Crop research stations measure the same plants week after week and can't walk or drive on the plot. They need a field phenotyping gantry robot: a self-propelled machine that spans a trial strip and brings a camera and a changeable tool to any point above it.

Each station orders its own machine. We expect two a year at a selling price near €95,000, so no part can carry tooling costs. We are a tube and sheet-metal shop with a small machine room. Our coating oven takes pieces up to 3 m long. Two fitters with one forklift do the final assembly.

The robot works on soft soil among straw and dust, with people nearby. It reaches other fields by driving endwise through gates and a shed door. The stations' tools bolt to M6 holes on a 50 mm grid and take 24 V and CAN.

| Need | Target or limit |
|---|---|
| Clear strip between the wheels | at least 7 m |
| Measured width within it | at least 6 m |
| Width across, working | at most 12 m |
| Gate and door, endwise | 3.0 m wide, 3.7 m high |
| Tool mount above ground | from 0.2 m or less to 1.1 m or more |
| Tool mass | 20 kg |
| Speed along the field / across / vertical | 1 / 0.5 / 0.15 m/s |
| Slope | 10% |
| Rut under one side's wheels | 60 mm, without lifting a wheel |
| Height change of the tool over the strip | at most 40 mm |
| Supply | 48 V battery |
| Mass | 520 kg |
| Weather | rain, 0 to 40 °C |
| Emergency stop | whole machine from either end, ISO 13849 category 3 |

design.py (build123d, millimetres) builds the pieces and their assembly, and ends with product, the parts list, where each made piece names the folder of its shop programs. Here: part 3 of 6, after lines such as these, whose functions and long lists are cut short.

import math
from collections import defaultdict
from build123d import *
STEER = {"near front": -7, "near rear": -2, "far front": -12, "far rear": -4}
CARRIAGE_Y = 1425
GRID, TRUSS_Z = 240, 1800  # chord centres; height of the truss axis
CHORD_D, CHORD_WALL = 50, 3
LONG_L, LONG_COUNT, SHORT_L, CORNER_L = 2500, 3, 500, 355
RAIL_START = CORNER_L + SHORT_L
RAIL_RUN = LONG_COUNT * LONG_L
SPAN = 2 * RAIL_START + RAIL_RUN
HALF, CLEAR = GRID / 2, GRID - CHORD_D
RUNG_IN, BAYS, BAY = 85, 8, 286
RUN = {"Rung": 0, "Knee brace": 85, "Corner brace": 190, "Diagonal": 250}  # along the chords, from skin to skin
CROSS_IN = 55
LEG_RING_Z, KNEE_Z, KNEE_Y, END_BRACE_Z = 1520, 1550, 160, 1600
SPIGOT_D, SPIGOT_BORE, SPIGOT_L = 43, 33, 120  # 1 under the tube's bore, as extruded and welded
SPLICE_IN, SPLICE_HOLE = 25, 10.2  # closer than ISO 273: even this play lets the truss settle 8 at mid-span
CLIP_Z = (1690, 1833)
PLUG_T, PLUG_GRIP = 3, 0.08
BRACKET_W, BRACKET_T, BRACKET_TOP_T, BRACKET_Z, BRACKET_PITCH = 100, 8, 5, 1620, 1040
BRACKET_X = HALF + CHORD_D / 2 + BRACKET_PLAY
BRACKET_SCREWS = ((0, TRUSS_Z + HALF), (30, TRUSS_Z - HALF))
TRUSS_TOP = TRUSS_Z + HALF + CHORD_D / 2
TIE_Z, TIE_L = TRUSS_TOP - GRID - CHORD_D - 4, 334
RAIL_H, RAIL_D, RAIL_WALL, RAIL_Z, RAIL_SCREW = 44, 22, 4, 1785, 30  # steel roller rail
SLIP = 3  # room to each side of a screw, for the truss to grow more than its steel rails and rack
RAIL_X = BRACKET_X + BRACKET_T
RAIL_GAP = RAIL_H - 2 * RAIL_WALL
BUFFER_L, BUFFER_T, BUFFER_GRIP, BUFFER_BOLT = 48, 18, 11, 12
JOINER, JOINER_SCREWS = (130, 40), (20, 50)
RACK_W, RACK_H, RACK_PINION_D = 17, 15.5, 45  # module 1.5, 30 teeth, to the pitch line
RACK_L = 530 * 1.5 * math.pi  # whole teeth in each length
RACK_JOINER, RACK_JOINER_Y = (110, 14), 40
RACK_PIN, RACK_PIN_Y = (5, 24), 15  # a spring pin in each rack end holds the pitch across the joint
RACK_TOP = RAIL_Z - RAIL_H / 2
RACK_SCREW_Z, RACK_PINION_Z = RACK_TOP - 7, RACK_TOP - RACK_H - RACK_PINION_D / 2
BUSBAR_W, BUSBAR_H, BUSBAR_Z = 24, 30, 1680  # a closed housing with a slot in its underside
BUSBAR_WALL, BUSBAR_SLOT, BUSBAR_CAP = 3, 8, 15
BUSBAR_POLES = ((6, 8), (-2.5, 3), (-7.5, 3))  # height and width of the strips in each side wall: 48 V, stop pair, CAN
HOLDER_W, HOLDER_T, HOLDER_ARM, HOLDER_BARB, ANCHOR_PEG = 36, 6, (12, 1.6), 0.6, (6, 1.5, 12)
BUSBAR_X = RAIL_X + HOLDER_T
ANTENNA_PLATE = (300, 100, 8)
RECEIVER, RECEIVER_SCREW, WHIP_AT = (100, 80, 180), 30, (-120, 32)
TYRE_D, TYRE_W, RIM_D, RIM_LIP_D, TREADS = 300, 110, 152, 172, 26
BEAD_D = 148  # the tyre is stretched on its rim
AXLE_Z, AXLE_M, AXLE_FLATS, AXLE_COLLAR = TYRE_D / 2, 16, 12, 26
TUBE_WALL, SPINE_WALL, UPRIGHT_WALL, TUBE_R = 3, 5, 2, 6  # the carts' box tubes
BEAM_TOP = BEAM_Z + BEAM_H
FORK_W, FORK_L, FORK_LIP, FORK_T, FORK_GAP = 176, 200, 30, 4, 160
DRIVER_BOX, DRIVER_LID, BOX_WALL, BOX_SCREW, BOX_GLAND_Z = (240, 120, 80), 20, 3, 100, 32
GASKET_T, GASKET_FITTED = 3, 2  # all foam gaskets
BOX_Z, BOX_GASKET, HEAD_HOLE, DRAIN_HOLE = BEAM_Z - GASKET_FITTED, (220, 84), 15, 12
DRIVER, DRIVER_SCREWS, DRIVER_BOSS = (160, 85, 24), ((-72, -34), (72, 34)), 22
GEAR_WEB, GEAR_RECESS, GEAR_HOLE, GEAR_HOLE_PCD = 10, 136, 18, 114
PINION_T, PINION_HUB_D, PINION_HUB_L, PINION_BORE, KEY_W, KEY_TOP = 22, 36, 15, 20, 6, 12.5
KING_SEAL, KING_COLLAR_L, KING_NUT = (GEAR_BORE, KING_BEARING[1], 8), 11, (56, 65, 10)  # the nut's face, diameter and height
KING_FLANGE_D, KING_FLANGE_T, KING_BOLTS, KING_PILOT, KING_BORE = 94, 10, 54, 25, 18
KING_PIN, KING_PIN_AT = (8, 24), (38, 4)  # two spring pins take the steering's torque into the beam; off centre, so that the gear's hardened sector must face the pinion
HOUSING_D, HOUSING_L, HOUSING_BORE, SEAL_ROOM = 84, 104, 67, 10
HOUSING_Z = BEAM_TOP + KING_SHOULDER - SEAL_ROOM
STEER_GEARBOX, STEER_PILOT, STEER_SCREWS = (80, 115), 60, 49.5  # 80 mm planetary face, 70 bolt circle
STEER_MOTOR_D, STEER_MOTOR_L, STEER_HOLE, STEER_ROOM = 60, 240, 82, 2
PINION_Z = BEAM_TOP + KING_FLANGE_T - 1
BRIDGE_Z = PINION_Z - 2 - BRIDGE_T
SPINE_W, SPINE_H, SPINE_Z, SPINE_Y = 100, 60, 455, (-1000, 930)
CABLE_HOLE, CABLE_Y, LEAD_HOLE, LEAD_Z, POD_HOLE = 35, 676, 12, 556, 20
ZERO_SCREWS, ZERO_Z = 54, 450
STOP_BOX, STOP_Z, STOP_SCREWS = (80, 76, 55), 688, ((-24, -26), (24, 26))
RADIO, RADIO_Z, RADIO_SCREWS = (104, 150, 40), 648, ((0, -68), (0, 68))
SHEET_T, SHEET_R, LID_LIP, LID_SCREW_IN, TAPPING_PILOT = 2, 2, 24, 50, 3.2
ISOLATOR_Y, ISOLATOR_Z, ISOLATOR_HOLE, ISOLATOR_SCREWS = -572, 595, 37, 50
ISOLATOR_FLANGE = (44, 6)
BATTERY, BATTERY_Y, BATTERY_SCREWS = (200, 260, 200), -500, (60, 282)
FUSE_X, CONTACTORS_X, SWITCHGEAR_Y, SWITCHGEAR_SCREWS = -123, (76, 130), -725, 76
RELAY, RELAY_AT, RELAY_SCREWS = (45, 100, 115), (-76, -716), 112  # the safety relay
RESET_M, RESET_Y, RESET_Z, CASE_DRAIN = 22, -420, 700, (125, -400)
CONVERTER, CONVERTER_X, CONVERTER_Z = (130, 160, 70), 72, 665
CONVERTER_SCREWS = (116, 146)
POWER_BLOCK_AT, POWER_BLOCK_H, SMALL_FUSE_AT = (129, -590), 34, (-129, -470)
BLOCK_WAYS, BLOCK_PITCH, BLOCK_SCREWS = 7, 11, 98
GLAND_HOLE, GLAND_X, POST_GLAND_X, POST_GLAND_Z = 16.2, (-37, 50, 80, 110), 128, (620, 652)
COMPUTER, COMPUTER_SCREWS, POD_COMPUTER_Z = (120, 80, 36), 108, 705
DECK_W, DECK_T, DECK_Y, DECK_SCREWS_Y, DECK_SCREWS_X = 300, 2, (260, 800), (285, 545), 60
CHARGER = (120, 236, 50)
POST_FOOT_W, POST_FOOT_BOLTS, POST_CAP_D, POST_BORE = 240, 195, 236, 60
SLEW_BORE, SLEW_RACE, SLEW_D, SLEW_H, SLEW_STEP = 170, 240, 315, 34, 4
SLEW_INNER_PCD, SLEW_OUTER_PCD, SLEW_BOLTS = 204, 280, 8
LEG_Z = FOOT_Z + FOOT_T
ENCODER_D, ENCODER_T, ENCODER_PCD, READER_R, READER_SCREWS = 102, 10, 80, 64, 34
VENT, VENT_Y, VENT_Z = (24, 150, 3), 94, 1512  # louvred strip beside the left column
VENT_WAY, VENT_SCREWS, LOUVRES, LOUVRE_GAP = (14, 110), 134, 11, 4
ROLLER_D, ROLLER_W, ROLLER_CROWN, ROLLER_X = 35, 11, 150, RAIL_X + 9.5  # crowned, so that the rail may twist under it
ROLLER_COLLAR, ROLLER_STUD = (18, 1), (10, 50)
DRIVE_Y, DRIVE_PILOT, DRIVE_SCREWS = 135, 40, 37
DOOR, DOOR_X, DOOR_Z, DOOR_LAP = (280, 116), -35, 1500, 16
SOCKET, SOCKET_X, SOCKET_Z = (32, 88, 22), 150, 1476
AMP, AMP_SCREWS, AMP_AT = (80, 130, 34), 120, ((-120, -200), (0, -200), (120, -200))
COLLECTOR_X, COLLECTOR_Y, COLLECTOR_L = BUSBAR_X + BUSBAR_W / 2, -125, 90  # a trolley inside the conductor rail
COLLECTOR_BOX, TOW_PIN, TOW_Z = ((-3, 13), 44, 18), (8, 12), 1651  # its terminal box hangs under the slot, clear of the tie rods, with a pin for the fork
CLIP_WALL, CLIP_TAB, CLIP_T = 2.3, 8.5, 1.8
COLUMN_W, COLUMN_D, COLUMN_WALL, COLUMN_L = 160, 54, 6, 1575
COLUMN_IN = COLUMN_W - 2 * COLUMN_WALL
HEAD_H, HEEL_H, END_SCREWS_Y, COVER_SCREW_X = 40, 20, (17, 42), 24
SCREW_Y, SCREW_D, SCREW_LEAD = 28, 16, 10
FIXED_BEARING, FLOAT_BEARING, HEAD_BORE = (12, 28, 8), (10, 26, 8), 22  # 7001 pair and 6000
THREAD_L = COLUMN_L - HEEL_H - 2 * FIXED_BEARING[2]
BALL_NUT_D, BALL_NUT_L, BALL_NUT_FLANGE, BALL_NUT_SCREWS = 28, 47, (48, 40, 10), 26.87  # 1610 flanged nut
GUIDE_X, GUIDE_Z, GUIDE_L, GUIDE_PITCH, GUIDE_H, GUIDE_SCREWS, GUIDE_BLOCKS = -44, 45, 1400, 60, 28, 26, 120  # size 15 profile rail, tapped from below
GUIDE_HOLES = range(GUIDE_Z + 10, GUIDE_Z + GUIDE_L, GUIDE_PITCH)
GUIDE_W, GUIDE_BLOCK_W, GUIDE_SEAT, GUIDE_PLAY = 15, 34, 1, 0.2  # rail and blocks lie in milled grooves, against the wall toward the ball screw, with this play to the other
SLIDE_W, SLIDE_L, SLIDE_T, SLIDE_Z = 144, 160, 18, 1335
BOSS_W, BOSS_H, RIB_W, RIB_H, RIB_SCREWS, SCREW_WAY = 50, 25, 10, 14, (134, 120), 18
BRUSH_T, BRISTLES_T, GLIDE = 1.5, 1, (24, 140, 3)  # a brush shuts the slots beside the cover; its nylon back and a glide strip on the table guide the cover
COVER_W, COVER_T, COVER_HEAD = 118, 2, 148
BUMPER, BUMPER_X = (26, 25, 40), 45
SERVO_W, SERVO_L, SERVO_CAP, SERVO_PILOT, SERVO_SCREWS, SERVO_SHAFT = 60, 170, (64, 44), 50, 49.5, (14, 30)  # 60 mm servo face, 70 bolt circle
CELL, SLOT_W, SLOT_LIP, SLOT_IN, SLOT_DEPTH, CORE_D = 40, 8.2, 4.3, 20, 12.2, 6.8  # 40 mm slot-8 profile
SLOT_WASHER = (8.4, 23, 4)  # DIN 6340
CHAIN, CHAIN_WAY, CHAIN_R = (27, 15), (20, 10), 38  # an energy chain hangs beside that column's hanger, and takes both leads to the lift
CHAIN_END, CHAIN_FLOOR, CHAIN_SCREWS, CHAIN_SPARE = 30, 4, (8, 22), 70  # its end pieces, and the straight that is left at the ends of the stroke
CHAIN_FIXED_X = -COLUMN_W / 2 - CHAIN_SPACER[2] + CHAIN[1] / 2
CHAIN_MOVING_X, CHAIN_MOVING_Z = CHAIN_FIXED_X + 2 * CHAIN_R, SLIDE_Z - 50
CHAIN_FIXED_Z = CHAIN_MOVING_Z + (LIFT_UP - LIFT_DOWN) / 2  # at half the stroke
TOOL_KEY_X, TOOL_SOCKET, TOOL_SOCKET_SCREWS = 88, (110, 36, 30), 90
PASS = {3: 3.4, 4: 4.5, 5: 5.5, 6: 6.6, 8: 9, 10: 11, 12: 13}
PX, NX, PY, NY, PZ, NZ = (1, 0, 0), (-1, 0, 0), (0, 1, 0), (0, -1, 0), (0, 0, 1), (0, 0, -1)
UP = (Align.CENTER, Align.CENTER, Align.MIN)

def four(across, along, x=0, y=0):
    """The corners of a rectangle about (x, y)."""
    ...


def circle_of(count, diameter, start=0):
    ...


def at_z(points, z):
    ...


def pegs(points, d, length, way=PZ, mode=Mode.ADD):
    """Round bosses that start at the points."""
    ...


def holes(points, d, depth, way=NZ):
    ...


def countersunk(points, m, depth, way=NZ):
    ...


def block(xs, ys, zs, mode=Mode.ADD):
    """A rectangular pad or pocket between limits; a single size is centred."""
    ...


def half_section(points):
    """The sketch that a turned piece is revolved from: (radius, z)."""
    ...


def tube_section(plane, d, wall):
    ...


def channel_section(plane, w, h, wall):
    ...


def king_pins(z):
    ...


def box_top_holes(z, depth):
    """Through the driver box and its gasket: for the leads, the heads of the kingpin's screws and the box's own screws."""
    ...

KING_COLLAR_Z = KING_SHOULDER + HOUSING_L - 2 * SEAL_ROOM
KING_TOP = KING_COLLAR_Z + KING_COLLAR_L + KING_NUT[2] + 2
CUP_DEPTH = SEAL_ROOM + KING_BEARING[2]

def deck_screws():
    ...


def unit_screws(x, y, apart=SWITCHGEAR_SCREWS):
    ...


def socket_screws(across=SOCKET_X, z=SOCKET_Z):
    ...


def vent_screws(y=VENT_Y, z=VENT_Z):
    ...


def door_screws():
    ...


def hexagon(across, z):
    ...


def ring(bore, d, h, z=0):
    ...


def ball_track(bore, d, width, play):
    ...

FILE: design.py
def grommet(hole, panel, ways):
    """Pushed in from one side: the panel lies below z = 0, between the flange and a tapered lip. Its membrane grips each lead."""
    r, flange = hole / 2, hole / 2 + (3.5 if hole > POD_HOLE else 2.5)
    lip = [(r, -panel), (r + 0.7, -panel), (r - 0.7, -panel - 3), (r - 2.5, -panel - 3), (r - 2.5, 0)]
    with BuildPart() as piece:
        revolve(half_section([(0, 2), (flange - 1, 2), (flange, 1), (flange, 0), (r, 0), *lip, (0, 0)]), Axis.Z)
        for d, x, y in ways:
            holes([(x, y, 2)], d, 2)
    return piece.part


def drain_plug(panel):
    """The labyrinth in its bore isn't drawn."""
    return grommet(DRAIN_HOLE, panel, [(3, 0, 0)])


def slotted_nut(bore, face, d, h):
    """A shaft nut with slots for a hook spanner; its small face bears on a bearing's inner ring."""
    with BuildPart() as piece:
        revolve(half_section([(bore / 2, 0), (face / 2, 0), (d / 2, 2), (d / 2, h), (bore / 2, h)]), Axis.Z)
        with PolarLocations(d / 2, 4):
            Box(3, d / 8, h, align=UP, mode=Mode.SUBTRACT)
    return piece.part


def round_plug(thread=0):
    """The ribs that grip the tube are drawn as a tight skirt, here and on the box plugs."""
    with BuildPart() as plug:
        pegs([(0, 0, 0)], CHORD_D, PLUG_T)
        pegs([(0, 0, 0)], CHORD_D - 2 * CHORD_WALL + PLUG_GRIP, 18, NZ)
        if thread:
            holes([(0, 0, PLUG_T)], thread, PLUG_T + 18)
        else:
            holes([(0, 0, 0)], CHORD_D - 2 * CHORD_WALL - 5, 18)
    return plug.part


def box_plug(w, h, wall=TUBE_WALL):
    with BuildPart() as plug:
        with BuildSketch():
            RectangleRounded(w, h, TUBE_R)
        extrude(amount=PLUG_T)
        with BuildSketch():
            RectangleRounded(w - 2 * wall + PLUG_GRIP, h - 2 * wall + PLUG_GRIP, TUBE_R - wall)
            Rectangle(w - 2 * wall - 5, h - 2 * wall - 5, mode=Mode.SUBTRACT)
        extrude(amount=-14)
    return plug.part


def make_hose_clip():
    with BuildPart() as clip:
        extrude(tube_section(Plane.XY, CHORD_D + 1.4, 0.7), 6, both=True)
        block((CHORD_D / 2 + 0.3, CHORD_D / 2 + 10), 22, 12)
        holes([(CHORD_D / 2 + 5.5, 11, 0)], 7.5, 20, NY)
    return clip.part


# ---------------------------------------------------------------- bought units: truss
def bracket_places():
    return [RAIL_START + (n + 0.5) * LONG_L + k * BRACKET_PITCH for n in range(LONG_COUNT) for k in (-1, 0, 1)]


def rail_length(outer):
    """A roller rail along X, open toward +Z; the outer lengths carry a buffer at their -X end.

    A run is fixed at the middle bracket; the other brackets' screws stand in slots."""
    screws = {k: [(k * BRACKET_PITCH + x, 0) for x in (-RAIL_SCREW, RAIL_SCREW)] for k in (-1, 0, 1)}
    joiners = [(end * (LONG_L / 2 - x), 0) for end in ((1,) if outer else (-1, 1)) for x in JOINER_SCREWS]
    with BuildPart() as rail:
        extrude(channel_section(Plane.YZ, RAIL_H, RAIL_D, RAIL_WALL), LONG_L / 2, both=True)
        holes(at_z(joiners + ([(BUFFER_BOLT - LONG_L / 2, 0)] if outer else screws.pop(0)), RAIL_WALL), PASS[6], RAIL_WALL)
        with BuildSketch():
            with Locations(*sum(screws.values(), [])):
                SlotCenterToCenter(2 * SLIP, PASS[6])
        extrude(amount=RAIL_WALL, mode=Mode.SUBTRACT)
    return rail.part


def make_middle_rail():
    return rail_length(False)


def make_end_rail():
    return rail_length(True)


def rack_joints():
    return [SPAN / 2 - RACK_L / 2, SPAN / 2 + RACK_L / 2]


def beside_rack_joints(dy):
    return [y + way * dy for y in rack_joints() for way in (-1, 1)]


SUNK_D, SUNK_GRIP = 9.5, 9  # for the heads of the screws in the rack


def make_rack():
    """About its middle. Three butted lengths, drawn as one bar down to the pitch line; simplified.

    It is fixed at the middle bracket; the other brackets' screws stand in slots.
    """
    fixed = [(RACK_W, y - SPAN / 2, 0) for y in (SPAN / 2, *beside_rack_joints(RACK_JOINER_Y))]
    with BuildPart() as rack:
        block((0, RACK_W), LONG_COUNT * RACK_L, (RACK_TOP - RACK_H - RACK_SCREW_Z, RACK_TOP - RACK_SCREW_Z))
        for d, depth in ((PASS[5], RACK_W), (SUNK_D, RACK_W - SUNK_GRIP)):
            holes(fixed, d, depth, NX)
            with BuildSketch(Plane.YZ.offset(RACK_W)):
                with Locations(*[(y - SPAN / 2, 0) for y in bracket_places() if y != SPAN / 2]):
                    SlotCenterToCenter(2 * SLIP, d)
            extrude(amount=-depth, mode=Mode.SUBTRACT)
        holes([(RACK_W, y - SPAN / 2, 0) for y in beside_rack_joints(RACK_PIN_Y)], RACK_PIN[0], RACK_W, NX)
    return rack.part


BARB_X = (HOLDER_ARM[0] - 3, HOLDER_ARM[0])


BUSBAR_IN = (BUSBAR_W - 2 * BUSBAR_WALL, BUSBAR_H - 2 * BUSBAR_WALL)

def make_conductor_rail():
    """With its end caps. It slides in its holders as it warms; the anchor's peg holds it at the end where it is fed."""
    (peg_d, peg_l, peg_y), (wide, high) = ANCHOR_PEG, BUSBAR_IN
    middle, run = BUSBAR_W / 2, (BUSBAR_CAP, RAIL_RUN - BUSBAR_CAP)
    with BuildPart() as rail:
        block((0, BUSBAR_W), (0, RAIL_RUN), BUSBAR_H)
        block((middle - wide / 2, middle + wide / 2), run, high, Mode.SUBTRACT)
        block((middle - BUSBAR_SLOT / 2, middle + BUSBAR_SLOT / 2), run, (-BUSBAR_H, 0), Mode.SUBTRACT)
        for z, w in BUSBAR_POLES:
            block((BUSBAR_WALL - 1, BUSBAR_W - BUSBAR_WALL + 1), run, (z - w / 2, z + w / 2), Mode.SUBTRACT)
        block((BARB_X[0], BARB_X[1] + 0.2), (0, RAIL_RUN), (BUSBAR_H / 2 - HOLDER_BARB - 0.1, BUSBAR_H / 2), Mode.SUBTRACT)
        holes([(0, bracket_places()[0] - RAIL_START + peg_y, 0)], peg_d + 0.1, peg_l + 0.2, PX)
    return rail.part


def conductor_holder(anchor):
    """The conductor rail's back lies on x = 0; it stands on a ledge and snaps in under a barb."""
    (arm_l, arm_t), inside = HOLDER_ARM, BUSBAR_H / 2 + 0.1
    barb, ledge = BUSBAR_H / 2 - HOLDER_BARB, (BUSBAR_W - BUSBAR_SLOT) / 2 - 1
    arm = [(0, inside), (BARB_X[0], inside), (BARB_X[0], barb), (BARB_X[0] + 1, barb), (arm_l, inside), (arm_l, inside + arm_t), (-HOLDER_T, inside + arm_t)]
    foot = [(-HOLDER_T, -inside - arm_t), (ledge, -inside - arm_t), (ledge, -BUSBAR_H / 2), (0, -BUSBAR_H / 2)]
    with BuildPart() as holder:
        with BuildSketch(Plane.XZ):
            Polygon(*arm, *foot, align=None)
        extrude(amount=HOLDER_W / 2, both=True)
        countersunk([(0, 0, 0)], 5, HOLDER_T, NX)
        if anchor:
            pegs([(0, ANCHOR_PEG[2], 0)], *ANCHOR_PEG[:2], PX)
    return holder.part


def make_collector():
    """About the conductor rail's axis. It rolls on the housing's own lips, so its six sprung brushes keep to their strips; wheels not drawn."""
    (wide, high), (xs, length, h), z = BUSBAR_IN, COLLECTOR_BOX, TOW_Z - BUSBAR_Z
    with BuildPart() as collector:
        block(wide - 0.4, COLLECTOR_L, (0.05 - high / 2, high / 2 - 0.3))
        for pole, strip in BUSBAR_POLES:
            block(wide + 1.9, COLLECTOR_L / 3, (pole - strip / 2 + 0.5, pole + strip / 2 - 0.5))
        block(BUSBAR_SLOT - 2, length, (z, 0))
        block(xs, length, (z - h / 2, z + h / 2))
        pegs([(xs[1], 0, z)], *TOW_PIN, PX)
    return collector.part


def buffer_block(xs, h, t):
    with BuildPart() as buffer:
        block(xs, h, (0, t))
        holes([(0, 0, t)], PASS[6], t)
        holes([(0, 0, t)], 11, t - BUFFER_GRIP)
    return buffer.part


def make_rail_buffer():
    """The end ahead of its bolt gives 15."""
    return buffer_block((-BUFFER_BOLT, BUFFER_L - BUFFER_BOLT), RAIL_GAP - 1, BUFFER_T)


def make_lift_buffer():
    return buffer_block(*BUMPER)


def make_satellite_receiver():
    w, d, h = RECEIVER
    with BuildPart() as receiver:
        with BuildSketch():
            RectangleRounded(w, d, 25)
        extrude(amount=h)
        fillet(receiver.edges().group_by(Axis.Z)[-1], 18)
        holes([(-RECEIVER_SCREW, 0, 0), (RECEIVER_SCREW, 0, 0)], 6, 14, PZ)
    return receiver.part


def make_radio_aerial():
    with BuildPart() as aerial:
        revolve(half_section([(0, -ANTENNA_PLATE[2]), (4, -ANTENNA_PLATE[2]), (4, 0), (11, 0), (11, 120), (7, 130), (0, 130)]), Axis.Z)
    return aerial.part


# ---------------------------------------------------------------- bought units: carts
HUB_W, AXLE_END = 116, FORK_GAP / 2 + FORK_T + 22


def make_hub_motor_axle():
    """Axle and stator, along Z; the flats face X."""
    with BuildPart() as axle:
        Cylinder(AXLE_M / 2, 2 * AXLE_END)
        block(AXLE_FLATS, AXLE_M, 2 * AXLE_END, Mode.INTERSECT)
        Cylinder(AXLE_COLLAR / 2, FORK_GAP)
        Cylinder(58, 60)
    return axle.part


def make_hub_motor_shell():
    """Rotor, gearing and rim, with its two side covers."""
    side = [(AXLE_COLLAR / 2 + 0.05, 30.1), (AXLE_COLLAR / 2 + 0.05, HUB_W / 2), (24, HUB_W / 2), (30, HUB_W / 2 - 8), (66, HUB_W / 2 - 14), (RIM_D / 2 - 4, HUB_W / 2 - 14),
            (RIM_LIP_D / 2 - 4, HUB_W / 2 - 6), (RIM_LIP_D / 2, HUB_W / 2 - 6), (RIM_LIP_D / 2, 44), (RIM_D / 2, 44)]
    with BuildPart() as shell:
        revolve(half_section([(58.5, 30.1), *side, *[(r, -z) for r, z in reversed(side)], (58.5, -30.1)]), Axis.Z)
        for way in (-1, 1):
            pegs(at_z(circle_of(6, 122), way * (HUB_W / 2 - 14)), 8, 4, (0, 0, way))
    return shell.part


def make_tyre():
    """Drawn solid, without its air and valve."""
    r, w = TYRE_D / 2, TYRE_W / 2
    with BuildPart() as tyre:
        with BuildSketch(Plane.XZ):
            with BuildLine():
                Polyline((RIM_LIP_D / 2 + 1, -44), (BEAD_D / 2, -44), (BEAD_D / 2, 44), (RIM_LIP_D / 2 + 1, 44))
                for side in (-1, 1):
                    ThreePointArc((RIM_LIP_D / 2 + 1, side * 44), (r - 34, side * w), (r - 6, side * (w - 13)))
                ThreePointArc((r - 6, 13 - w), (r, 0), (r - 6, w - 13))
            make_face()
        revolve(axis=Axis.Z)
        for z in (-30, -11, 11, 30):
            extrude(tube_section(Plane.XY.offset(z), TYRE_D + 10, 10 + abs(z) / 10), 2, both=True, mode=Mode.SUBTRACT)
        with Locations(*[Rot(0, 0, (k + lag) * 360 / TREADS) * Pos(r, 0, z) for k in range(TREADS) for lag, z in ((0.25, 35), (0.75, -35))]):
            Box(22, 8, 50, mode=Mode.SUBTRACT)
    return tyre.part


def make_driver_box():
    """Its back lies on z = 0 under the beam."""
    w, d, h = DRIVER_BOX
    with BuildPart() as box:
        with BuildSketch():
            RectangleRounded(w, d, 6)
        extrude(amount=DRIVER_LID - h)
        block(w - 2 * BOX_WALL, d - 2 * BOX_WALL, (-BOX_WALL, -h), Mode.SUBTRACT)
        pegs(at_z(DRIVER_SCREWS, 0), 12, DRIVER_BOSS, NZ)
        holes(at_z(DRIVER_SCREWS, -DRIVER_BOSS), 4, 12, PZ)
        box_top_holes(0, BOX_WALL)
        for side in (-1, 1):
            holes([(side * w / 2, 0, -BOX_GLAND_Z)], GLAND_HOLE, BOX_WALL, (-side, 0, 0))
    return box.part


def make_driver_box_lid():
    w, d, h = DRIVER_BOX
    with BuildPart() as lid:
        with BuildSketch(Plane.XY.offset(-h)):
            RectangleRounded(w, d, 6)
        extrude(amount=DRIVER_LID)
        block(w - 2 * BOX_WALL, d - 2 * BOX_WALL, (BOX_WALL - h, 0), Mode.SUBTRACT)
        holes(at_z(four(w - 18, d - 18), -h), 8, 1.5, PZ)
        holes([(0, 0, -h)], DRAIN_HOLE, BOX_WALL, PZ)
    return lid.part


def eared_unit(size, screws, m, body, ear=3):
    """A unit on a base plate of that size, with its screw holes beside the body."""
    with BuildPart() as unit:
        with BuildSketch():
            RectangleRounded(size[0], size[1], 4)
        extrude(amount=ear)
        with BuildSketch():
            RectangleRounded(*body, 4)
        extrude(amount=size[2])
        holes(at_z(screws, ear), PASS[m], ear)
    return unit.part


def make_wheel_driver():
    with BuildPart() as driver:
        add(eared_unit(DRIVER, [(x, -y) for x, y in DRIVER_SCREWS], 4, (126, DRIVER[1])))
        for side in (-1, 1):
            block((side * 63, side * 74), 40, (3, 17))  # motor, Hall and brake plugs
        block(24, 24, (-6, 0))  # supply and CAN plugs
    return driver.part


def make_steering_motor():
    """Its face lies on z = 0, the shaft points down."""
    with BuildPart() as motor:
        pegs([(0, 0, 0)], *STEER_GEARBOX)
        pegs([(0, 0, 0)], STEER_MOTOR_D, STEER_MOTOR_L)
        pegs([(0, 0, 0)], STEER_PILOT, 2.5, NZ)
        holes([(0, 0, -2.5)], PINION_BORE + 0.06, 30, PZ)
        holes(at_z(four(STEER_SCREWS, STEER_SCREWS), 0), 6, 10, PZ)
    return motor.part


def make_steering_motor_shaft():
    end, pinion = (z - SPINE_Z - SPINE_WALL for z in (BRIDGE_Z, PINION_Z))
    with BuildPart() as shaft:
        pegs([(0, 0, end)], PINION_BORE, 27.4 - end)
        chamfer(shaft.edges().sort_by(Axis.Z)[0], 1)
        block((0, KEY_TOP), KEY_W, (pinion + 2, pinion + 34))
    return shaft.part


def make_steering_sensor():
    """Its back lies on z = 0 against the inside of an upright. It looks down at the beam, whose passing edge gives the motor's encoder its zero."""
    with BuildPart() as sensor:
        block(ZERO_SCREWS + 20, 26, (0, 30))
        holes([(x, 0, 0) for x in (-ZERO_SCREWS / 2, ZERO_SCREWS / 2)], 6, 15, PZ)
    return sensor.part


STOP_BASE = 22


def make_stop_station():
    w, h, _ = STOP_BOX
    with BuildPart() as base:
        with BuildSketch():
            RectangleRounded(w, h, 6)
        extrude(amount=STOP_BASE)
        block(w - 6, h - 6, (3, STOP_BASE), Mode.SUBTRACT)
        holes(at_z(STOP_SCREWS, 3), PASS[4], 3)
        holes([(0, -h / 2, STOP_BASE / 2 + 1)], 16, 3, PY)
    return base.part


def make_stop_station_lid():
    w, h, d = STOP_BOX
    with BuildPart() as lid:
        with BuildSketch(Plane.XY.offset(STOP_BASE)):
            RectangleRounded(w, h, 6)
        extrude(amount=d - STOP_BASE)
        fillet(lid.edges().group_by(Axis.Z)[-1], 3)
        block(w - 6, h - 6, (0, d - 3), Mode.SUBTRACT)
        holes([(0, 0, d)], 22, 3)
        holes(at_z(four(w - 16, h - 16), d), 7, 1.5)
    return lid.part


def make_stop_button():
    d = STOP_BOX[2]
    with BuildPart() as button:
        revolve(half_section([(0, d - 30), (11, d - 30), (11, d), (15, d), (15, d + 18), (20, d + 20), (20, d + 33), (13, d + 39), (0, d + 39)]), Axis.Z)
    return button.part


def make_radio_stop_receiver():
    return eared_unit(RADIO, RADIO_SCREWS, 4, (RADIO[0], RADIO[1] - 28))


def make_battery():
    w, d, h = BATTERY
    with BuildPart() as pack:
        add(eared_unit((w - 80, BATTERY_SCREWS[1] + 18, h), four(*BATTERY_SCREWS), 6, (w, d)))
        pegs([(x, 30 - d / 2, h) for x in (-70, 0, 70)], 16, 10)  # plus, charging socket, minus
    return pack.part


def switchgear(h, body):
    with BuildPart() as unit:
        add(eared_unit((46, SWITCHGEAR_SCREWS + 16, h), [(0, -SWITCHGEAR_SCREWS / 2), (0, SWITCHGEAR_SCREWS / 2)], 5, body))
        pegs([(0, -16, h), (0, 16, h)], 8, 14)  # studs
    return unit.part


def make_contactor():
    return switchgear(62, (46, 56))


def make_safety_relay():
    """On its mounting foot; the terminals are on its top."""
    w, d, h = RELAY
    return eared_unit((w, RELAY_SCREWS + 12, h), unit_screws(0, 0, RELAY_SCREWS), 5, (w, d))


RESET_DEPTH = 37


def make_reset_button():
    """Its bezel lies on the outside of the wall, at z = 0."""
    with BuildPart() as button:
        revolve(half_section([(0, -RESET_DEPTH), (10, -RESET_DEPTH), (10, -16), (RESET_M / 2, -16), (RESET_M / 2, 0), (12.5, 0), (12.5, 1.4), (11.7, 2.2), (8.5, 2.2), (8.5, 2.5), (0, 2.5)]), Axis.Z)
    return button.part


def make_fuse_holder():
    return switchgear(24, (32, 56))


def make_converter_fuse():
    return switchgear(20, (24, 56))


def block_terminal(way, pole):
    return pole * 10, BLOCK_PITCH * (way - (BLOCK_WAYS - 1) / 2)


def make_power_block():
    with BuildPart() as terminals:
        add(eared_unit((46, BLOCK_SCREWS + 16, POWER_BLOCK_H), unit_screws(0, 0, BLOCK_SCREWS), 5, (46, BLOCK_SCREWS - 18)))
        holes([(*block_terminal(way, pole), POWER_BLOCK_H) for way in range(BLOCK_WAYS) for pole in (-1, 1)], 8.5, 1)
    return terminals.part


def make_isolator():
    """Its round flange lies on the outside of the wall, at z = 0; the neck looks out along +Z, the studs in."""
    d, t = ISOLATOR_FLANGE
    with BuildPart() as switch:
        with BuildSketch():
            Circle(d / 2)
            SlotOverall(ISOLATOR_SCREWS + 14, 14)
        extrude(amount=t)
        revolve(half_section([(0, t), (d / 2 - 4, t), (d / 2 - 6, t + 6), (12, t + 8), (12, 30), (0, 30)]), Axis.Z)
        pegs([(0, 0, 0)], ISOLATOR_HOLE - 1, 30, NZ)
        pegs([(0, -10, -30), (0, 10, -30)], 8, 14, NZ)
        holes([(0, 0, 30)], 12, 20)
        holes([(x, 0, t) for x in (-ISOLATOR_SCREWS / 2, ISOLATOR_SCREWS / 2)], PASS[5], t)
    return switch.part


def make_isolator_key():
    with BuildPart() as key:
        pegs([(0, 0, 10)], 12, 30)
        with BuildSketch(Plane.XZ):
            with Locations((0, 52)):
                RectangleRounded(32, 30, 8)
        extrude(amount=6, both=True)
    return key.part


def make_converter():
    w, h, t = CONVERTER
    with BuildPart() as converter:
        add(eared_unit(CONVERTER, four(*CONVERTER_SCREWS), 4, (w, h - 30)))
        with Locations((0, 0, t)):
            with GridLocations(12, 1, 10, 1):
                Box(7, h, 44, mode=Mode.SUBTRACT)  # cooling fins
    return converter.part


def make_cart_computer():
    with BuildPart() as computer:
        block(COMPUTER[0], COMPUTER[1], (0, COMPUTER[2]))
        block(70, (COMPUTER[1] / 2 - 6, COMPUTER[1] / 2), (10, 24), Mode.SUBTRACT)  # ports
        holes([(x, 0, 0) for x in (-COMPUTER_SCREWS / 2, COMPUTER_SCREWS / 2)], 4, 10, PZ)
    return computer.part


def make_charger():
    middle = sum(DECK_SCREWS_Y) / 2
    return eared_unit((CHARGER[0], DECK_SCREWS_Y[1] - DECK_SCREWS_Y[0] + 18, CHARGER[2]), [(x, y - middle) for x, y in deck_screws()], 6, CHARGER[:2])


SLEW_RIB = [(SLEW_RACE / 2, 12), (SLEW_RACE / 2 + 8, 12), (SLEW_RACE / 2 + 8, 22), (SLEW_RACE / 2, 22)]


def make_slewing_ring_inner():
    top = SLEW_H - SLEW_STEP
    with BuildPart() as inner:
        revolve(half_section([(SLEW_BORE / 2, 0), (SLEW_RACE / 2, 0), *SLEW_RIB, (SLEW_RACE / 2, top), (SLEW_BORE / 2, top)]), Axis.Z)
        holes(at_z(circle_of(SLEW_BOLTS, SLEW_INNER_PCD, 22.5), 0), 8, 22, PZ)
    return inner.part


def make_slewing_ring_outer():
    track = [(r + 0.05, z + (0.05 if z > 17 else -0.05)) for r, z in SLEW_RIB]
    with BuildPart() as outer:
        revolve(half_section([(SLEW_D / 2, SLEW_STEP), (track[0][0], SLEW_STEP), *track, (track[0][0], SLEW_H), (SLEW_D / 2, SLEW_H)]), Axis.Z)
        holes(at_z(circle_of(SLEW_BOLTS, SLEW_OUTER_PCD, 22.5), SLEW_H), 8, 20)
    return outer.part


def make_swivel_encoder_ring():
    with BuildPart() as scale:
        add(ring(POST_BORE, ENCODER_D, ENCODER_T))
        holes(at_z(circle_of(3, ENCODER_PCD, 60), ENCODER_T), PASS[4], ENCODER_T)
    return scale.part


def make_swivel_encoder_reader():
    return eared_unit((READER_SCREWS + 10, 24, SLEW_H - 2), [(-READER_SCREWS / 2, 0), (READER_SCREWS / 2, 0)], 4, (22, 24))


# ---------------------------------------------------------------- bought units: carriage and lift
def servo_body(z):
    """A 60 mm servo from its flange up, with the grooves at its corners."""
    with BuildPart() as body:
        block(SERVO_W, SERVO_W, (z, z + 10))
        with BuildSketch(Plane.XY.offset(z)) as outline:
            Rectangle(SERVO_W, SERVO_W)
            chamfer(outline.vertices(), 7)
        extrude(amount=SERVO_L)
    return body.part


def make_lift_servo():
    with BuildPart() as servo:
        add(servo_body(0))
        pegs([(0, 0, 0)], SERVO_PILOT, 3, NZ)
        holes([(0, 0, -3)], SERVO_SHAFT[0] + 0.06, 43, PZ)
        holes(at_z(four(SERVO_SCREWS, SERVO_SCREWS), 0), 5, 10, PZ)
    return servo.part


def make_lift_servo_cap():
    with BuildPart() as cap:
        block(SERVO_CAP[0], SERVO_CAP[0], (SERVO_L, SERVO_L + SERVO_CAP[1]))
        fillet(cap.edges().filter_by(Axis.Z), 4)
        block(26, (-SERVO_W / 2, -SERVO_W / 2 - 14), (SERVO_L + 2, SERVO_L + 24))  # motor and encoder plugs
    return cap.part


SHAFT_FLAT = 0.5  # for the coupling's set screws


def make_lift_servo_shaft():
    with BuildPart() as shaft:
        pegs([(0, 0, -SERVO_SHAFT[1])], SERVO_SHAFT[0], SERVO_SHAFT[1] + 39.9)
        block(SERVO_SHAFT[0], (SERVO_SHAFT[0] / 2 - SHAFT_FLAT, SERVO_SHAFT[0]), (-SERVO_SHAFT[1], -SERVO_SHAFT[1] / 2), Mode.SUBTRACT)
    return shaft.part


GEARBOX_L, DRIVE_SHAFT = 64, (14, 44)


def make_carriage_servo():
    with BuildPart() as servo:
        pegs([(0, 0, 0)], SERVO_W + 2, GEARBOX_L)
        add(servo_body(GEARBOX_L))
        block(26, (-SERVO_W / 2, -SERVO_W / 2 - 14), (GEARBOX_L + SERVO_L - 24, GEARBOX_L + SERVO_L - 2))  # motor and encoder plugs
        pegs([(0, 0, 0)], DRIVE_PILOT, 3, NZ)
        holes([(0, 0, -3)], DRIVE_SHAFT[0] + 0.06, 43, PZ)
        holes(at_z(four(DRIVE_SCREWS, DRIVE_SCREWS), 0), 5, 10, PZ)
    return servo.part


def make_carriage_servo_shaft():
    with BuildPart() as shaft:
        pegs([(0, 0, -DRIVE_SHAFT[1])], DRIVE_SHAFT[0], DRIVE_SHAFT[1] + 39.9)
        block((0, 9), 5, (2 - DRIVE_SHAFT[1], 24 - DRIVE_SHAFT[1]))  # 5 x 5 key, DIN 6885
    return shaft.part


def make_rack_pinion():
    """With its keyed hub; drawn to its pitch circle."""
    with BuildPart() as pinion:
        pegs([(0, 0, 0)], RACK_PINION_D - 0.2, RACK_W)
        pegs([(0, 0, RACK_W)], 32, 20)
        holes([(0, 0, 0)], DRIVE_SHAFT[0], RACK_W + 20, PZ)
        block((0, 9.3), 5, (0, RACK_W + 20), Mode.SUBTRACT)
        holes([(-16, 0, RACK_W + 10)], 6, 16, PX)
    return pinion.part


def make_roller():
    """The thick outer ring of a track roller, with its balls and seals."""
    edge = ROLLER_D / 2 - ROLLER_CROWN + math.sqrt(ROLLER_CROWN ** 2 - ROLLER_W ** 2 / 4)
    with BuildPart() as roller:
        with BuildSketch(Plane.XZ):
            with BuildLine():
                Polyline((edge, 0), *ball_track(ROLLER_STUD[0], ROLLER_D, ROLLER_W, 0.02), (edge, ROLLER_W))
                ThreePointArc((edge, ROLLER_W), (ROLLER_D / 2, ROLLER_W / 2), (edge, 0))
            make_face()
        revolve(axis=Axis.Z)
    return roller.part


def make_roller_stud():
    """With its inner race; a key in its threaded end holds it while the nut is tightened."""
    (m, length), (collar, t) = ROLLER_STUD, ROLLER_COLLAR
    end = ROLLER_W + t + length
    with BuildPart() as stud:
        revolve(half_section([(0, 0), *ball_track(m, ROLLER_D, ROLLER_W, 0), (collar / 2, ROLLER_W), (collar / 2, ROLLER_W + t), (m / 2, ROLLER_W + t),
                              (m / 2, end - 0.5), (m / 2 - 0.5, end), (0, end)]), Axis.Z)
        extrude(hexagon(m / 2, end), -m / 2, mode=Mode.SUBTRACT)
    return stud.part


def make_limit_switch():
    """An M12 inductive switch; its sensing face is z = 0."""
    with BuildPart() as switch:
        pegs([(0, 0, 0)], 12, 46)
        pegs([(0, 0, 46)], 8, 10)
    return switch.part


def make_servo_driver():
    with BuildPart() as driver:
        add(eared_unit(AMP, [(0, -AMP_SCREWS / 2), (0, AMP_SCREWS / 2)], 4, (AMP[0], AMP[1] - 24)))
        block(60, (20, 40), (AMP[2], AMP[2] + 12))  # plugs
    return driver.part


def make_carriage_computer():
    return eared_unit(COMPUTER, [(-COMPUTER_SCREWS / 2, 0), (COMPUTER_SCREWS / 2, 0)], 4, (COMPUTER[0] - 26, COMPUTER[1]))


def panel_socket():
    return eared_unit(SOCKET, socket_screws(0, 0), 4, (SOCKET[0] - 2, SOCKET[1] - 28))


def make_tool_socket():
    w, d, _ = TOOL_SOCKET
    return eared_unit(TOOL_SOCKET, [(-TOOL_SOCKET_SCREWS / 2, 0), (TOOL_SOCKET_SCREWS / 2, 0)], 8, (w - 44, d))


def make_door_gasket():
    with BuildPart() as gasket:
        with BuildSketch():
            RectangleRounded(*DOOR, 4)
            RectangleRounded(DOOR[0] - 2 * DOOR_LAP, DOOR[1] - 2 * DOOR_LAP, 6, mode=Mode.SUBTRACT)
        extrude(amount=GASKET_T)
        holes([(x - DOOR_X, z - DOOR_Z, GASKET_T) for x, z in door_screws()], PASS[4], GASKET_T)
    return gasket.part


def lid_gasket(w):
    with BuildPart() as gasket:
        block(w - 2 * SHEET_T, 10, (-GASKET_T, 0))
    return gasket.part


JOURNAL_L, JOURNAL_THREAD, DRIVE_END = 36, 21, (10, 15)


def make_ball_screw():
    """Its shoulder under the fixed bearings is z = 0."""
    with BuildPart() as screw:
        pegs([(0, 0, 0)], SCREW_D, THREAD_L, NZ)
        pegs([(0, 0, -THREAD_L)], FLOAT_BEARING[0] + 0.007, 11, NZ)  # a k5 seat
        pegs([(0, 0, 0)], FIXED_BEARING[0], JOURNAL_L)
        pegs([(0, 0, JOURNAL_L)], *DRIVE_END)
        block(DRIVE_END[0], (DRIVE_END[0] / 2 - SHAFT_FLAT, DRIVE_END[0]), (JOURNAL_L + 2, JOURNAL_L + DRIVE_END[1]), Mode.SUBTRACT)
    return screw.part


def make_ball_nut():
    """Its flange bears on the slide at z = 0."""
    d, flats, t = BALL_NUT_FLANGE
    with BuildPart() as ball_nut:
        pegs([(0, 0, 0)], d, t, NZ)
        block(d, flats, (-t, 0), Mode.INTERSECT)
        pegs([(0, 0, 0)], BALL_NUT_D, BALL_NUT_L)
        holes([(0, 0, BALL_NUT_L)], SCREW_D + 0.1, BALL_NUT_L + t)
        holes(at_z(four(BALL_NUT_SCREWS, BALL_NUT_SCREWS), 0), PASS[5], t)
    return ball_nut.part


COUPLING_SCREWS = ((DRIVE_END[0] / 2, 7), (SERVO_SHAFT[0] / 2, 27))  # radius of the shaft, height


def make_coupling():
    with BuildPart() as coupling:
        pegs([(0, 0, 0)], 30, 34)
        extrude(tube_section(Plane.XY.offset(13), 32, 3), 8, mode=Mode.SUBTRACT)
        holes([(0, 0, 0)], DRIVE_END[0], 15, PZ)
        holes([(0, 0, 34)], SERVO_SHAFT[0], 16)
        holes([(0, 15, z) for _, z in COUPLING_SCREWS], 4, 15, NY)
    return coupling.part


def guide_section(play):
    """A size 15 rail across, with its two ball tracks."""
    side = [(7.5 + play, 0), (7.5 + play, 6 + play), (5.5 + play, 8), (5.5 + play, 10), (7.5 + play, 12 - play), (7.5 + play, 15 + play)]
    with BuildSketch() as section:
        Polygon(*side, *[(-x, y) for x, y in reversed(side)], align=None)
    return section.sketch


GUIDE_THREAD = 8


def make_guide_rail():
    with BuildPart() as rail:
        extrude(guide_section(0), GUIDE_L)
        holes([(0, 0, z - GUIDE_Z) for z in GUIDE_HOLES], 5, GUIDE_THREAD, PY)
    return rail.part


def make_guide_block():
    with BuildPart() as runner:
        block(GUIDE_BLOCK_W, (4.3, GUIDE_H), 61.4)
        extrude(guide_section(0.03), 31, both=True, mode=Mode.SUBTRACT)
        holes([(x, GUIDE_H, z) for x, z in four(GUIDE_SCREWS, GUIDE_SCREWS)], 4, 6, NY)
    return runner.part


def make_brush_strip():
    """Its back sticks behind the cover, with a row of bristles along each edge. They are left out where the slide's ribs part them."""
    zs = HEEL_H + 1, COLUMN_L - COVER_HEAD
    with BuildPart() as brush:
        block(COVER_W, (-BRUSH_T, 0), zs)
        block(COLUMN_IN - 0.4, (-BRISTLES_T, 0), zs)
        for side in (-1, 1):
            block((side * (SLIDE_W / 2 - RIB_W - 0.5), side * COLUMN_IN / 2), (-BRUSH_T, 0), (SLIDE_Z - SLIDE_L / 2 - 0.5, SLIDE_Z + SLIDE_L / 2 + 0.5), Mode.SUBTRACT)
    return brush.part


CHAIN_LEGS = ((CHAIN_FIXED_X, CHAIN_FIXED_Z, -1), (CHAIN_MOVING_X, CHAIN_MOVING_Z, 1))  # each with its upper end, and the side of its back
CHAIN_BEND_Z = CHAIN_FIXED_Z - CHAIN_SPARE


def chain_screws():
    return [(CHAIN[1] / 2, 0, -down) for down in CHAIN_SCREWS]


def make_energy_chain_end():
    """The leads come in at z = 0, and the links hang below; its back is at +X. The links bend as the lift moves, so they are drawn with the cables."""
    with BuildPart() as end:
        block(CHAIN[1], CHAIN[0], (-CHAIN_END, 0))
        fillet(end.edges().filter_by(Axis.Z), 1)
        block((-CHAIN_WAY[1] / 2, CHAIN[1] / 2 - CHAIN_FLOOR), CHAIN_WAY[0], (-CHAIN_END, 0), Mode.SUBTRACT)
        holes(chain_screws(), 4, CHAIN_FLOOR, NX)
    return end.part


def make_vent():
    """The louvres slope down and out, so that they shed rain; the filter mat behind them isn't drawn."""
    w, h, t = VENT
    with BuildPart() as vent:
        with BuildSketch():
            RectangleRounded(w, h, 3)
        extrude(amount=t)
        with BuildSketch():
            with GridLocations(0, VENT_WAY[1] / LOUVRES, 1, LOUVRES):
                Rectangle(VENT_WAY[0], LOUVRE_GAP)
        extrude(amount=2 * t, dir=(0, -1, 1), mode=Mode.SUBTRACT)
        holes(at_z(vent_screws(0, 0), t), PASS[4], t)
    return vent.part


def make_glide_strip():
    with BuildPart() as strip:
        block(GLIDE[0], GLIDE[1], (0, GLIDE[2]))
    return strip.part


def make_camera():
    """On a foot that is screwed to the top of the mast; it looks ahead and down."""
    with BuildPart() as camera:
        block((-CELL / 2, 80), CELL, (0, 5))
        pegs([(62, 0, 5)], 20, 45)
        with Locations(Pos(62, 0, 76) * Rot(0, 25, 0)):
            Box(70, 60, 58)
            with Locations(Pos(35, 0, 0) * Rot(0, 90, 0)):
                Cylinder(18, 16, align=UP)
        holes([(0, 0, 5)], PASS[8], 5)
    return camera.part


# ---------------------------------------------------------------- putting it together
PLACES, BODIES, JOINS = defaultdict(list), defaultdict(list), []
JOINTS, LOOPS, COUPLES, DRIVES, STOPS, SPRINGS, BENDS, CABLES, WHEELS = ([] for _ in range(9))


def facing(point, z, x=None):
    return Plane(point, x_dir=x, z_dir=z).location


def back(way):
    return tuple(-Vector(way))


def listed(vector):
    return [round(v, 4) + 0 for v in vector]


def join(kind, one, *others):
    JOINS.extend([one, other, kind] for other in others)


class Kit:
    """Copies that go together in one frame, in the order in which they are put."""

    def __init__(self, name, body, frame):
        self.name, self.body, self.frame, self.steps = name, body, frame, []

    def aside(self, name, place=Location(), body=None):
        return Kit(f"{self.name}, {name}", body or self.body, self.frame * place)

    def within(self, place=Location(), body=None):
        """The same run of steps, seen from another frame or for another body."""
        kit = Kit(self.name, body or self.body, self.frame * place)
        kit.steps = self.steps
        return kit

    def point(self, point):
        return listed((self.frame * Pos(point)).position)

    def way(self, way):
        return listed((self.frame * Pos(way)).position - self.frame.position)

    def copy(self, piece, place, body=None):
        PLACES[piece].append(self.frame * place)
        BODIES[body or self.body].append(f"{piece}-{len(PLACES[piece])}")
        return BODIES[body or self.body][-1]

    def step(self, names, way, travel, **words):
        self.steps.append({"put": names, **({"from": self.way(way), "travel": travel} if way and self.steps else {}), **words})
        return names

    def put(self, piece, place=Location(), way=None, travel=0, body=None, **words):
        return self.step([self.copy(piece, place, body)], way, travel, **words)[0]

    def put_all(self, piece, places, way, travel):
        return self.step([self.copy(piece, place) for place in places], way, travel)

    def unit(self, parts, place, way=None, travel=0):
        """The parts of one bought unit, each (piece, body), in one step."""
        return self.step([self.copy(piece, place, body) for piece, body in parts], way, travel)

    def fasten(self, piece, points, way, travel=0):
        """Screws or nuts that bear at the points and come from way."""
        return self.put_all(piece, [facing(p, way) for p in points], way, travel or float(piece.rpartition("x")[2]) + 4)

    def fasten_each(self, piece, points, way, travel=0):
        """The same, one by one, where they stand round something."""
        return [self.fasten(piece, [p], way, travel)[0] for p in points]

    def glands(self, points, way, wall):
        self.fasten("Cable gland", points, way, 12)
        self.fasten("Gland nut", [Vector(p) - Vector(way) * wall for p in points], back(way), 10)

    def grommets(self, piece, panel, points, way):
        join("snap", panel, *self.put_all(piece, [facing(p, way, PX if way[2] else None) for p in points], way, 12))

    def sleeves(self, piece, tube, points):
        """Welded at both ends and ground flush."""
        join("weld", tube, *self.fasten(piece, points, PZ, 70))

    def rivet_nuts(self, m, tube, points, way):
        join("crimp", tube, *self.fasten(f"Rivet nut M{m}", points, way, 20))

    def bolts(self, m, length, points, way, grip, travel=0):
        """Cap screws through that much, with lock nuts behind."""
        self.fasten(f"Cap screw M{m}x{length}", points, way)
        self.fasten(f"Lock nut M{m}", [Vector(p) - Vector(way) * grip for p in points], back(way), travel or length - grip + 2)

    def slot_screws(self, length, points, way):
        """M8 through a slotted profile; a thick washer spreads each head's squeeze over the lips and their roots."""
        self.fasten("Slot washer", points, way, 10)
        self.fasten(f"Button screw M8x{length}", [Vector(p) + Vector(way) * SLOT_WASHER[2] for p in points], way)

    def slot_nuts(self, xs, way, end, travel):
        """In the top or bottom slot of a profile along X, slid in from one of its ends."""
        self.put_all("Slot nut", [facing(Vector(x, 0, 0) + Vector(way) * (CELL / 2 - SLOT_LIP), way, PX) for x in xs], end, travel)

    def dowels(self, d, length, piece, points, way):
        """Their heads end at the points."""
        join("press", piece, *self.put_all(f"Dowel pin {d}x{length}", [facing(p, back(way)) for p in points], way, length + 4))

    def clip(self, d, point, way, tab):
        self.put(f"P-clip {d}", facing(point, way, tab), way, 12)
        self.fasten("Button screw M5x8", [Vector(point) + Vector(tab) * (d / 2 + CLIP_TAB) + Vector(way) * CLIP_T], way)

    def limit_switches(self, points, way, nut_at):
        self.fasten("Limit switch", points, way, 30)
        self.fasten("Switch nut", [Vector(p) + Vector(way) * nut_at for p in points], way, 55)

    def take(self, kit, way=None, travel=0):
        self.steps.append({"group": kit.name, "steps": kit.steps})
        self.steps.append({"put": ["@" + kit.name], **({"from": self.way(way), "travel": travel} if way else {})})

    def at(self, *points):
        """Corners of a cable's way."""
        return [(self.body, Vector(self.point(p))) for p in points]

    def joint(self, name, kind, on, moves, at, axis, **words):
        JOINTS.append({"name": name, "type": kind, "on": on, "moves": moves, "at": self.point(at), "axis": self.way(axis), **words})


def brace(kind, middle, across, lean):
    """The place of a brace between two tubes that lie along lean."""
    x = (Vector(across) * CLEAR + Vector(lean) * RUN[kind]).normalized()
    return kind, facing(middle, Vector(lean) - x * x.dot(Vector(lean)), x)


def lattice(length, middle, across, hand):
    """The two rungs and the zigzag of diagonals in one face of a straight section."""
    bays = BAYS if length == LONG_L else 1
    rungs = [brace("Rung", Vector(middle) + Vector(0, y, 0), across, PY) for y in (RUNG_IN, length - RUNG_IN)]
    return rungs + [brace("Diagonal", Vector(middle) + Vector(0, length / 2 + (k - (bays - 1) / 2) * BAY, 0), across, (0, hand * (-1) ** k, 0)) for k in range(bays)]


def put_braces(kit, braces, way, travel=40):
    return kit.step([kit.copy(kind, place) for kind, place in braces], way, travel)


def weld_between(braces, one, other):
    """TIG, all round."""
    join("weld", one, *braces)
    join("weld", other, *braces)

def straight_section(truss, name, piece, length, y):
    section, ladders, chords = truss.aside(name, Pos(0, y, TRUSS_Z)), [], {}
    for side in (-1, 1):
        ladder = section.aside(f"ladder {side}")
        chords[side, -1] = ladder.put(piece, facing((side * HALF, 0, -HALF), (side, 0, -1), PY))
        braces = put_braces(ladder, lattice(length, (side * HALF, 0, 0), PZ, -side), PZ)
        chords[side, 1] = ladder.put(piece, facing((side * HALF, 0, HALF), (side, 0, 1), PY), PZ, 40)
        weld_between(braces, chords[side, -1], chords[side, 1])
        ladders.append(ladder)
    section.take(ladders[0])
    for level in (-1, 1):
        weld_between(put_braces(section, lattice(length, (0, 0, level * HALF), PX, level), PX), chords[-1, level], chords[1, level])
    section.take(ladders[1], PX, 40)
    return section


def corner_section(truss, name, place):
    corner, sides, tubes = truss.aside(name, place), [], {}
    low, high, ring_y = TRUSS_Z - HALF, TRUSS_Z + HALF, CORNER_L - RUNG_IN
    knee, slant = RUN["Knee brace"] / 2, RUN["Corner brace"] / 2
    for side, hand in ((-1, "left"), (1, "right")):
        frame, x = corner.aside(hand), side * HALF
        outer = frame.put("Outer leg", facing((x, -HALF, LEG_Z), PZ, (side, -1, 0)))
        braces = put_braces(frame, [brace("Rung", (x, 0, LEG_RING_Z), PY, PZ), brace("Knee brace", (x, 0, KNEE_Z + knee), PY, PZ), brace("Corner brace", (x, 0, low + slant), PY, NZ)], PY)
        inner = frame.put("Inner leg", facing((x, HALF, LEG_Z), PZ, (side, 1, 0)), PY, 40)
        weld_between(braces, outer, inner)
        lower = frame.put(f"Lower corner chord {hand}", facing((x, HALF, low), PZ, PY), PY, 40)
        braces = put_braces(frame, [brace("Rung", (x, ring_y, TRUSS_Z), PZ, PY), brace("Knee brace", (x, KNEE_Y + knee, TRUSS_Z), PZ, PY)], PZ)
        upper = frame.put(f"Upper corner chord {hand}", facing((x, -HALF, high), PZ, PY), PZ, 80)
        weld_between(braces, lower, upper)
        join("weld", inner, lower)
        join("weld", outer, upper)
        sides.append(frame)
        tubes[side] = outer, inner, lower, upper
    across = [[brace("Rung", (0, -HALF, LEG_RING_Z), PX, PZ), brace("Corner brace", (0, -HALF, END_BRACE_Z + slant), PX, PZ)],
              [brace("Rung", (0, HALF, LEG_RING_Z), PX, PZ), brace("Knee brace", (0, HALF, KNEE_Z + knee), PX, PZ)],
              [brace("Rung", (0, ring_y, low), PX, PY), ("Cross tube", facing((0, HALF + CROSS_IN, low), PY, PX))],
              [brace("Rung", (0, ring_y, high), PX, PY), ("Cross tube", facing((0, CROSS_IN - HALF, high), PY, PX)), brace("Diagonal", (0, HALF - 10, high), PX, PY)]]
    corner.take(sides[0])
    for braces, left, right in zip(across, tubes[-1], tubes[1]):
        weld_between(put_braces(corner, braces, PX), left, right)
    corner.take(sides[1], PX, 40)
    return corner, tubes


def cross_bolt(kit, middles, out):
    out = Vector(out).normalized()
    kit.fasten("Button screw M10x65", [Vector(m) + out * CHORD_D / 2 for m in middles], out)
    kit.fasten("Lock nut M10", [Vector(m) - out * CHORD_D / 2 for m in middles], -out, 40)


def splice_bolts(truss, y):
    for x, z in four(GRID, GRID):
        cross_bolt(truss, [(x, y, TRUSS_Z + z)], (x, 0, z))


def put_rack(truss):
    rack = truss.put("Rack", Pos(RAIL_X, SPAN / 2, RACK_SCREW_Z), PX, 40)
    truss.fasten("Cap screw M5x16", [(RAIL_X + SUNK_GRIP, y, RACK_SCREW_Z) for y in bracket_places()], PX, 40)
    truss.put_all("Rack joiner", [facing((BRACKET_X, y, RACK_SCREW_Z), PX, PY) for y in rack_joints()], NZ, 30)
    truss.fasten("Cap screw M5x16", [(RAIL_X + SUNK_GRIP, y, RACK_SCREW_Z) for y in beside_rack_joints(RACK_JOINER_Y)], PX, 40)
    pins = [facing((RAIL_X + RACK_W - 0.5, y, RACK_SCREW_Z), NX) for y in beside_rack_joints(RACK_PIN_Y)]
    join("press", rack, *truss.put_all("Rack spring pin", pins, PX, RACK_PIN[1] + 4))


def put_conductor_rail(truss):
    first, *others = points = [(BUSBAR_X, y, BUSBAR_Z) for y in bracket_places()]
    holders = [truss.put("Conductor anchor", Pos(first), PX, 20), *truss.put_all("Conductor holder", [Pos(p) for p in others], PX, 20)]
    truss.fasten("Countersunk screw M5x12", points, PX)
    trolley = (COLLECTOR_X, CARRIAGE_Y + COLLECTOR_Y, BUSBAR_Z)
    rail, _ = truss.step([truss.copy("Conductor rail", Pos(BUSBAR_X, RAIL_START, BUSBAR_Z)), truss.copy("Collector", Pos(trolley), "collector")], PX, 40)
    join("snap", rail, *holders)
    truss.joint("collector", "slide", "truss", "collector", trolley, PY)


def build_truss():
    truss = Kit("truss", "truss", Location())
    near, near_tubes = corner_section(truss, "near corner", Location())
    far, far_tubes = corner_section(truss, "far corner", Pos(0, SPAN, 0) * Rot(0, 0, 180))
    lengths = [("Short chord", SHORT_L), *[("Long chord", LONG_L)] * LONG_COUNT, ("Short chord", SHORT_L)]
    splices = [CORNER_L + sum(length for _, length in lengths[:k]) for k in range(len(lengths) + 1)]
    straights = [straight_section(truss, f"section {k + 1}", piece, length, splices[k]) for k, (piece, length) in enumerate(lengths)]
    truss.take(near)
    for y, section in zip(splices, straights + [far]):
        truss.put_all("Spigot", [facing((x, y, TRUSS_Z + z), PY, (x, 0, z)) for x, z in four(GRID, GRID)], PY, SPIGOT_L)
        splice_bolts(truss, y - SPLICE_IN)  # they hold the spigots while the next section is pushed on
        truss.take(section, PY, SPIGOT_L)
        splice_bolts(truss, y + SPLICE_IN)

    for side in (-1, 1):
        x = side * HALF
        join("press", near_tubes[side][0], truss.put("Leg plug", Pos(x, -HALF, TRUSS_TOP), PZ, 25))
        join("press", far_tubes[-side][0], truss.put("Threaded leg insert", Pos(x, SPAN + HALF, TRUSS_TOP), PZ, 25))
        join("press", near_tubes[side][1], truss.put("Leg plug", Pos(x, HALF, TRUSS_TOP - GRID), PZ, 25))
        join("press", far_tubes[-side][1], truss.put("Leg plug", Pos(x, SPAN - HALF, TRUSS_TOP - GRID), PZ, 25))
        for z in CLIP_Z:
            join("clamp", near_tubes[side][0], truss.put("Hose clip", facing((x, -HALF, z), PZ, NY), in_place="opened"))
    t = ANTENNA_PLATE[2]
    aerials = truss.aside("aerials", Pos(0, SPAN + HALF, TRUSS_TOP + PLUG_T))
    aerials.put("Antenna plate")
    aerials.put("Satellite receiver", Pos(0, 0, t), PZ, 20)
    aerials.fasten("Cap screw M6x20", [(-RECEIVER_SCREW, 0, 0), (RECEIVER_SCREW, 0, 0)], NZ)
    aerials.put("Radio aerial", Pos(*WHIP_AT, t), PZ, 20)
    truss.take(aerials, PZ, 20)
    truss.fasten("Cap screw M10x25", [(x, SPAN + HALF, TRUSS_TOP + PLUG_T + t) for x in (-HALF, HALF)], PZ)

    for k, y in enumerate(bracket_places()):
        bracket = truss.aside(f"bracket {k + 1}", Pos(0, y, 0))
        top = bracket.put("Bracket top", Pos(0, 0, TRUSS_TOP))
        for side in (-1, 1):
            leg = bracket.put("Bracket leg", facing((side * BRACKET_X, 0, BRACKET_Z), (side, 0, 0), (0, side, 0)), (side, 0, 0), 20)
            join("weld", top, leg)
        truss.take(bracket, PZ, 350)
    for side in (-1, 1):
        truss.fasten("Set screw M8x10", [(side * RAIL_X, y + side * dy, z) for y in bracket_places() for dy, z in BRACKET_SCREWS], (side, 0, 0))
    truss.fasten(f"Threaded rod M8x{TIE_L}", [(TIE_L / 2, y, TIE_Z) for y in bracket_places()], PX)  # each draws its bracket's set screws against the chords
    for side in (-1, 1):
        out = (side, 0, 0)
        truss.fasten("Lock nut M8", [(side * RAIL_X, y, TIE_Z) for y in bracket_places()], out, 20)
        web = side * (RAIL_X + RAIL_WALL)
        for start, way in ((RAIL_START, 1), (RAIL_START + RAIL_RUN, -1)):  # an end rail gets its buffer on the bench
            rail, y = truss.aside(f"{'near' if way > 0 else 'far'} {'front' if side < 0 else 'rear'} rail"), start + way * BUFFER_BOLT
            rail.put("End rail", facing((side * RAIL_X, start + way * LONG_L / 2, RAIL_Z), out, (0, way, 0)))
            rail.put("Rail buffer", facing((web, y, RAIL_Z), out, (0, way, 0)), out, 40)
            rail.bolts(6, 25, [(web + side * BUFFER_GRIP, y, RAIL_Z)], out, BUFFER_GRIP + RAIL_WALL)
            truss.take(rail, out, 40)
        truss.put("Middle rail", facing((side * RAIL_X, SPAN / 2, RAIL_Z), out, PY), out, 40)
        truss.fasten("Button screw M6x12", [(web, y + dy, RAIL_Z) for y in bracket_places() for dy in (-RAIL_SCREW, RAIL_SCREW)], out, 40)
        butts = [RAIL_START + n * LONG_L for n in range(1, LONG_COUNT)]
        truss.put_all("Rail joiner", [facing((side * BRACKET_X, y, RAIL_Z), out, PY) for y in butts], PZ, 50)
        truss.fasten("Button screw M6x12", [(web, y + way * dy, RAIL_Z) for y in butts for way in (-1, 1) for dy in JOINER_SCREWS], out, 40)
    put_rack(truss)
    put_conductor_rail(truss)
    return truss


def build_kingpin(beam, name, fixed):
    """Kingpin, gear, greased bearings and housing go together on the bench, where the nut is set for a light preload."""
    unit = beam.aside("kingpin", Pos(0, 0, BEAM_TOP))
    unit.put("Kingpin")
    gear = unit.put("Steering gear", Pos(0, 0, KING_FLANGE_T), PZ, KING_TOP)
    join("press", gear, *unit.put_all("Spring pin", [Pos(p) for p in king_pins(KING_FLANGE_T + GEAR_WEB - KING_PIN[1])], PZ, 40))
    housing = unit.aside("housing", Rot(0, 0, -STEER[name]) * Pos(0, 0, HOUSING_Z - BEAM_TOP), fixed)
    seat = housing.put("Kingpin housing")
    for end in (housing.within(), housing.within(facing((0, 0, HOUSING_L), NZ))):
        cup, _ = end.unit([("Kingpin bearing cup", None), ("Kingpin bearing cone", beam.body)], Pos(0, 0, SEAL_ROOM), NZ, CUP_DEPTH + 5)
        join("press", seat, cup, end.put("Kingpin seal", Location(), NZ, 15))
    unit.take(housing, PZ, KING_TOP)
    unit.put("Kingpin collar", Pos(0, 0, KING_COLLAR_Z), PZ, 30)
    unit.put("Kingpin nut", Pos(0, 0, KING_COLLAR_Z + KING_COLLAR_L), PZ, 20)
    unit.fasten("Cable gland", [(0, 0, KING_TOP)], PZ, 12)
    return unit, gear
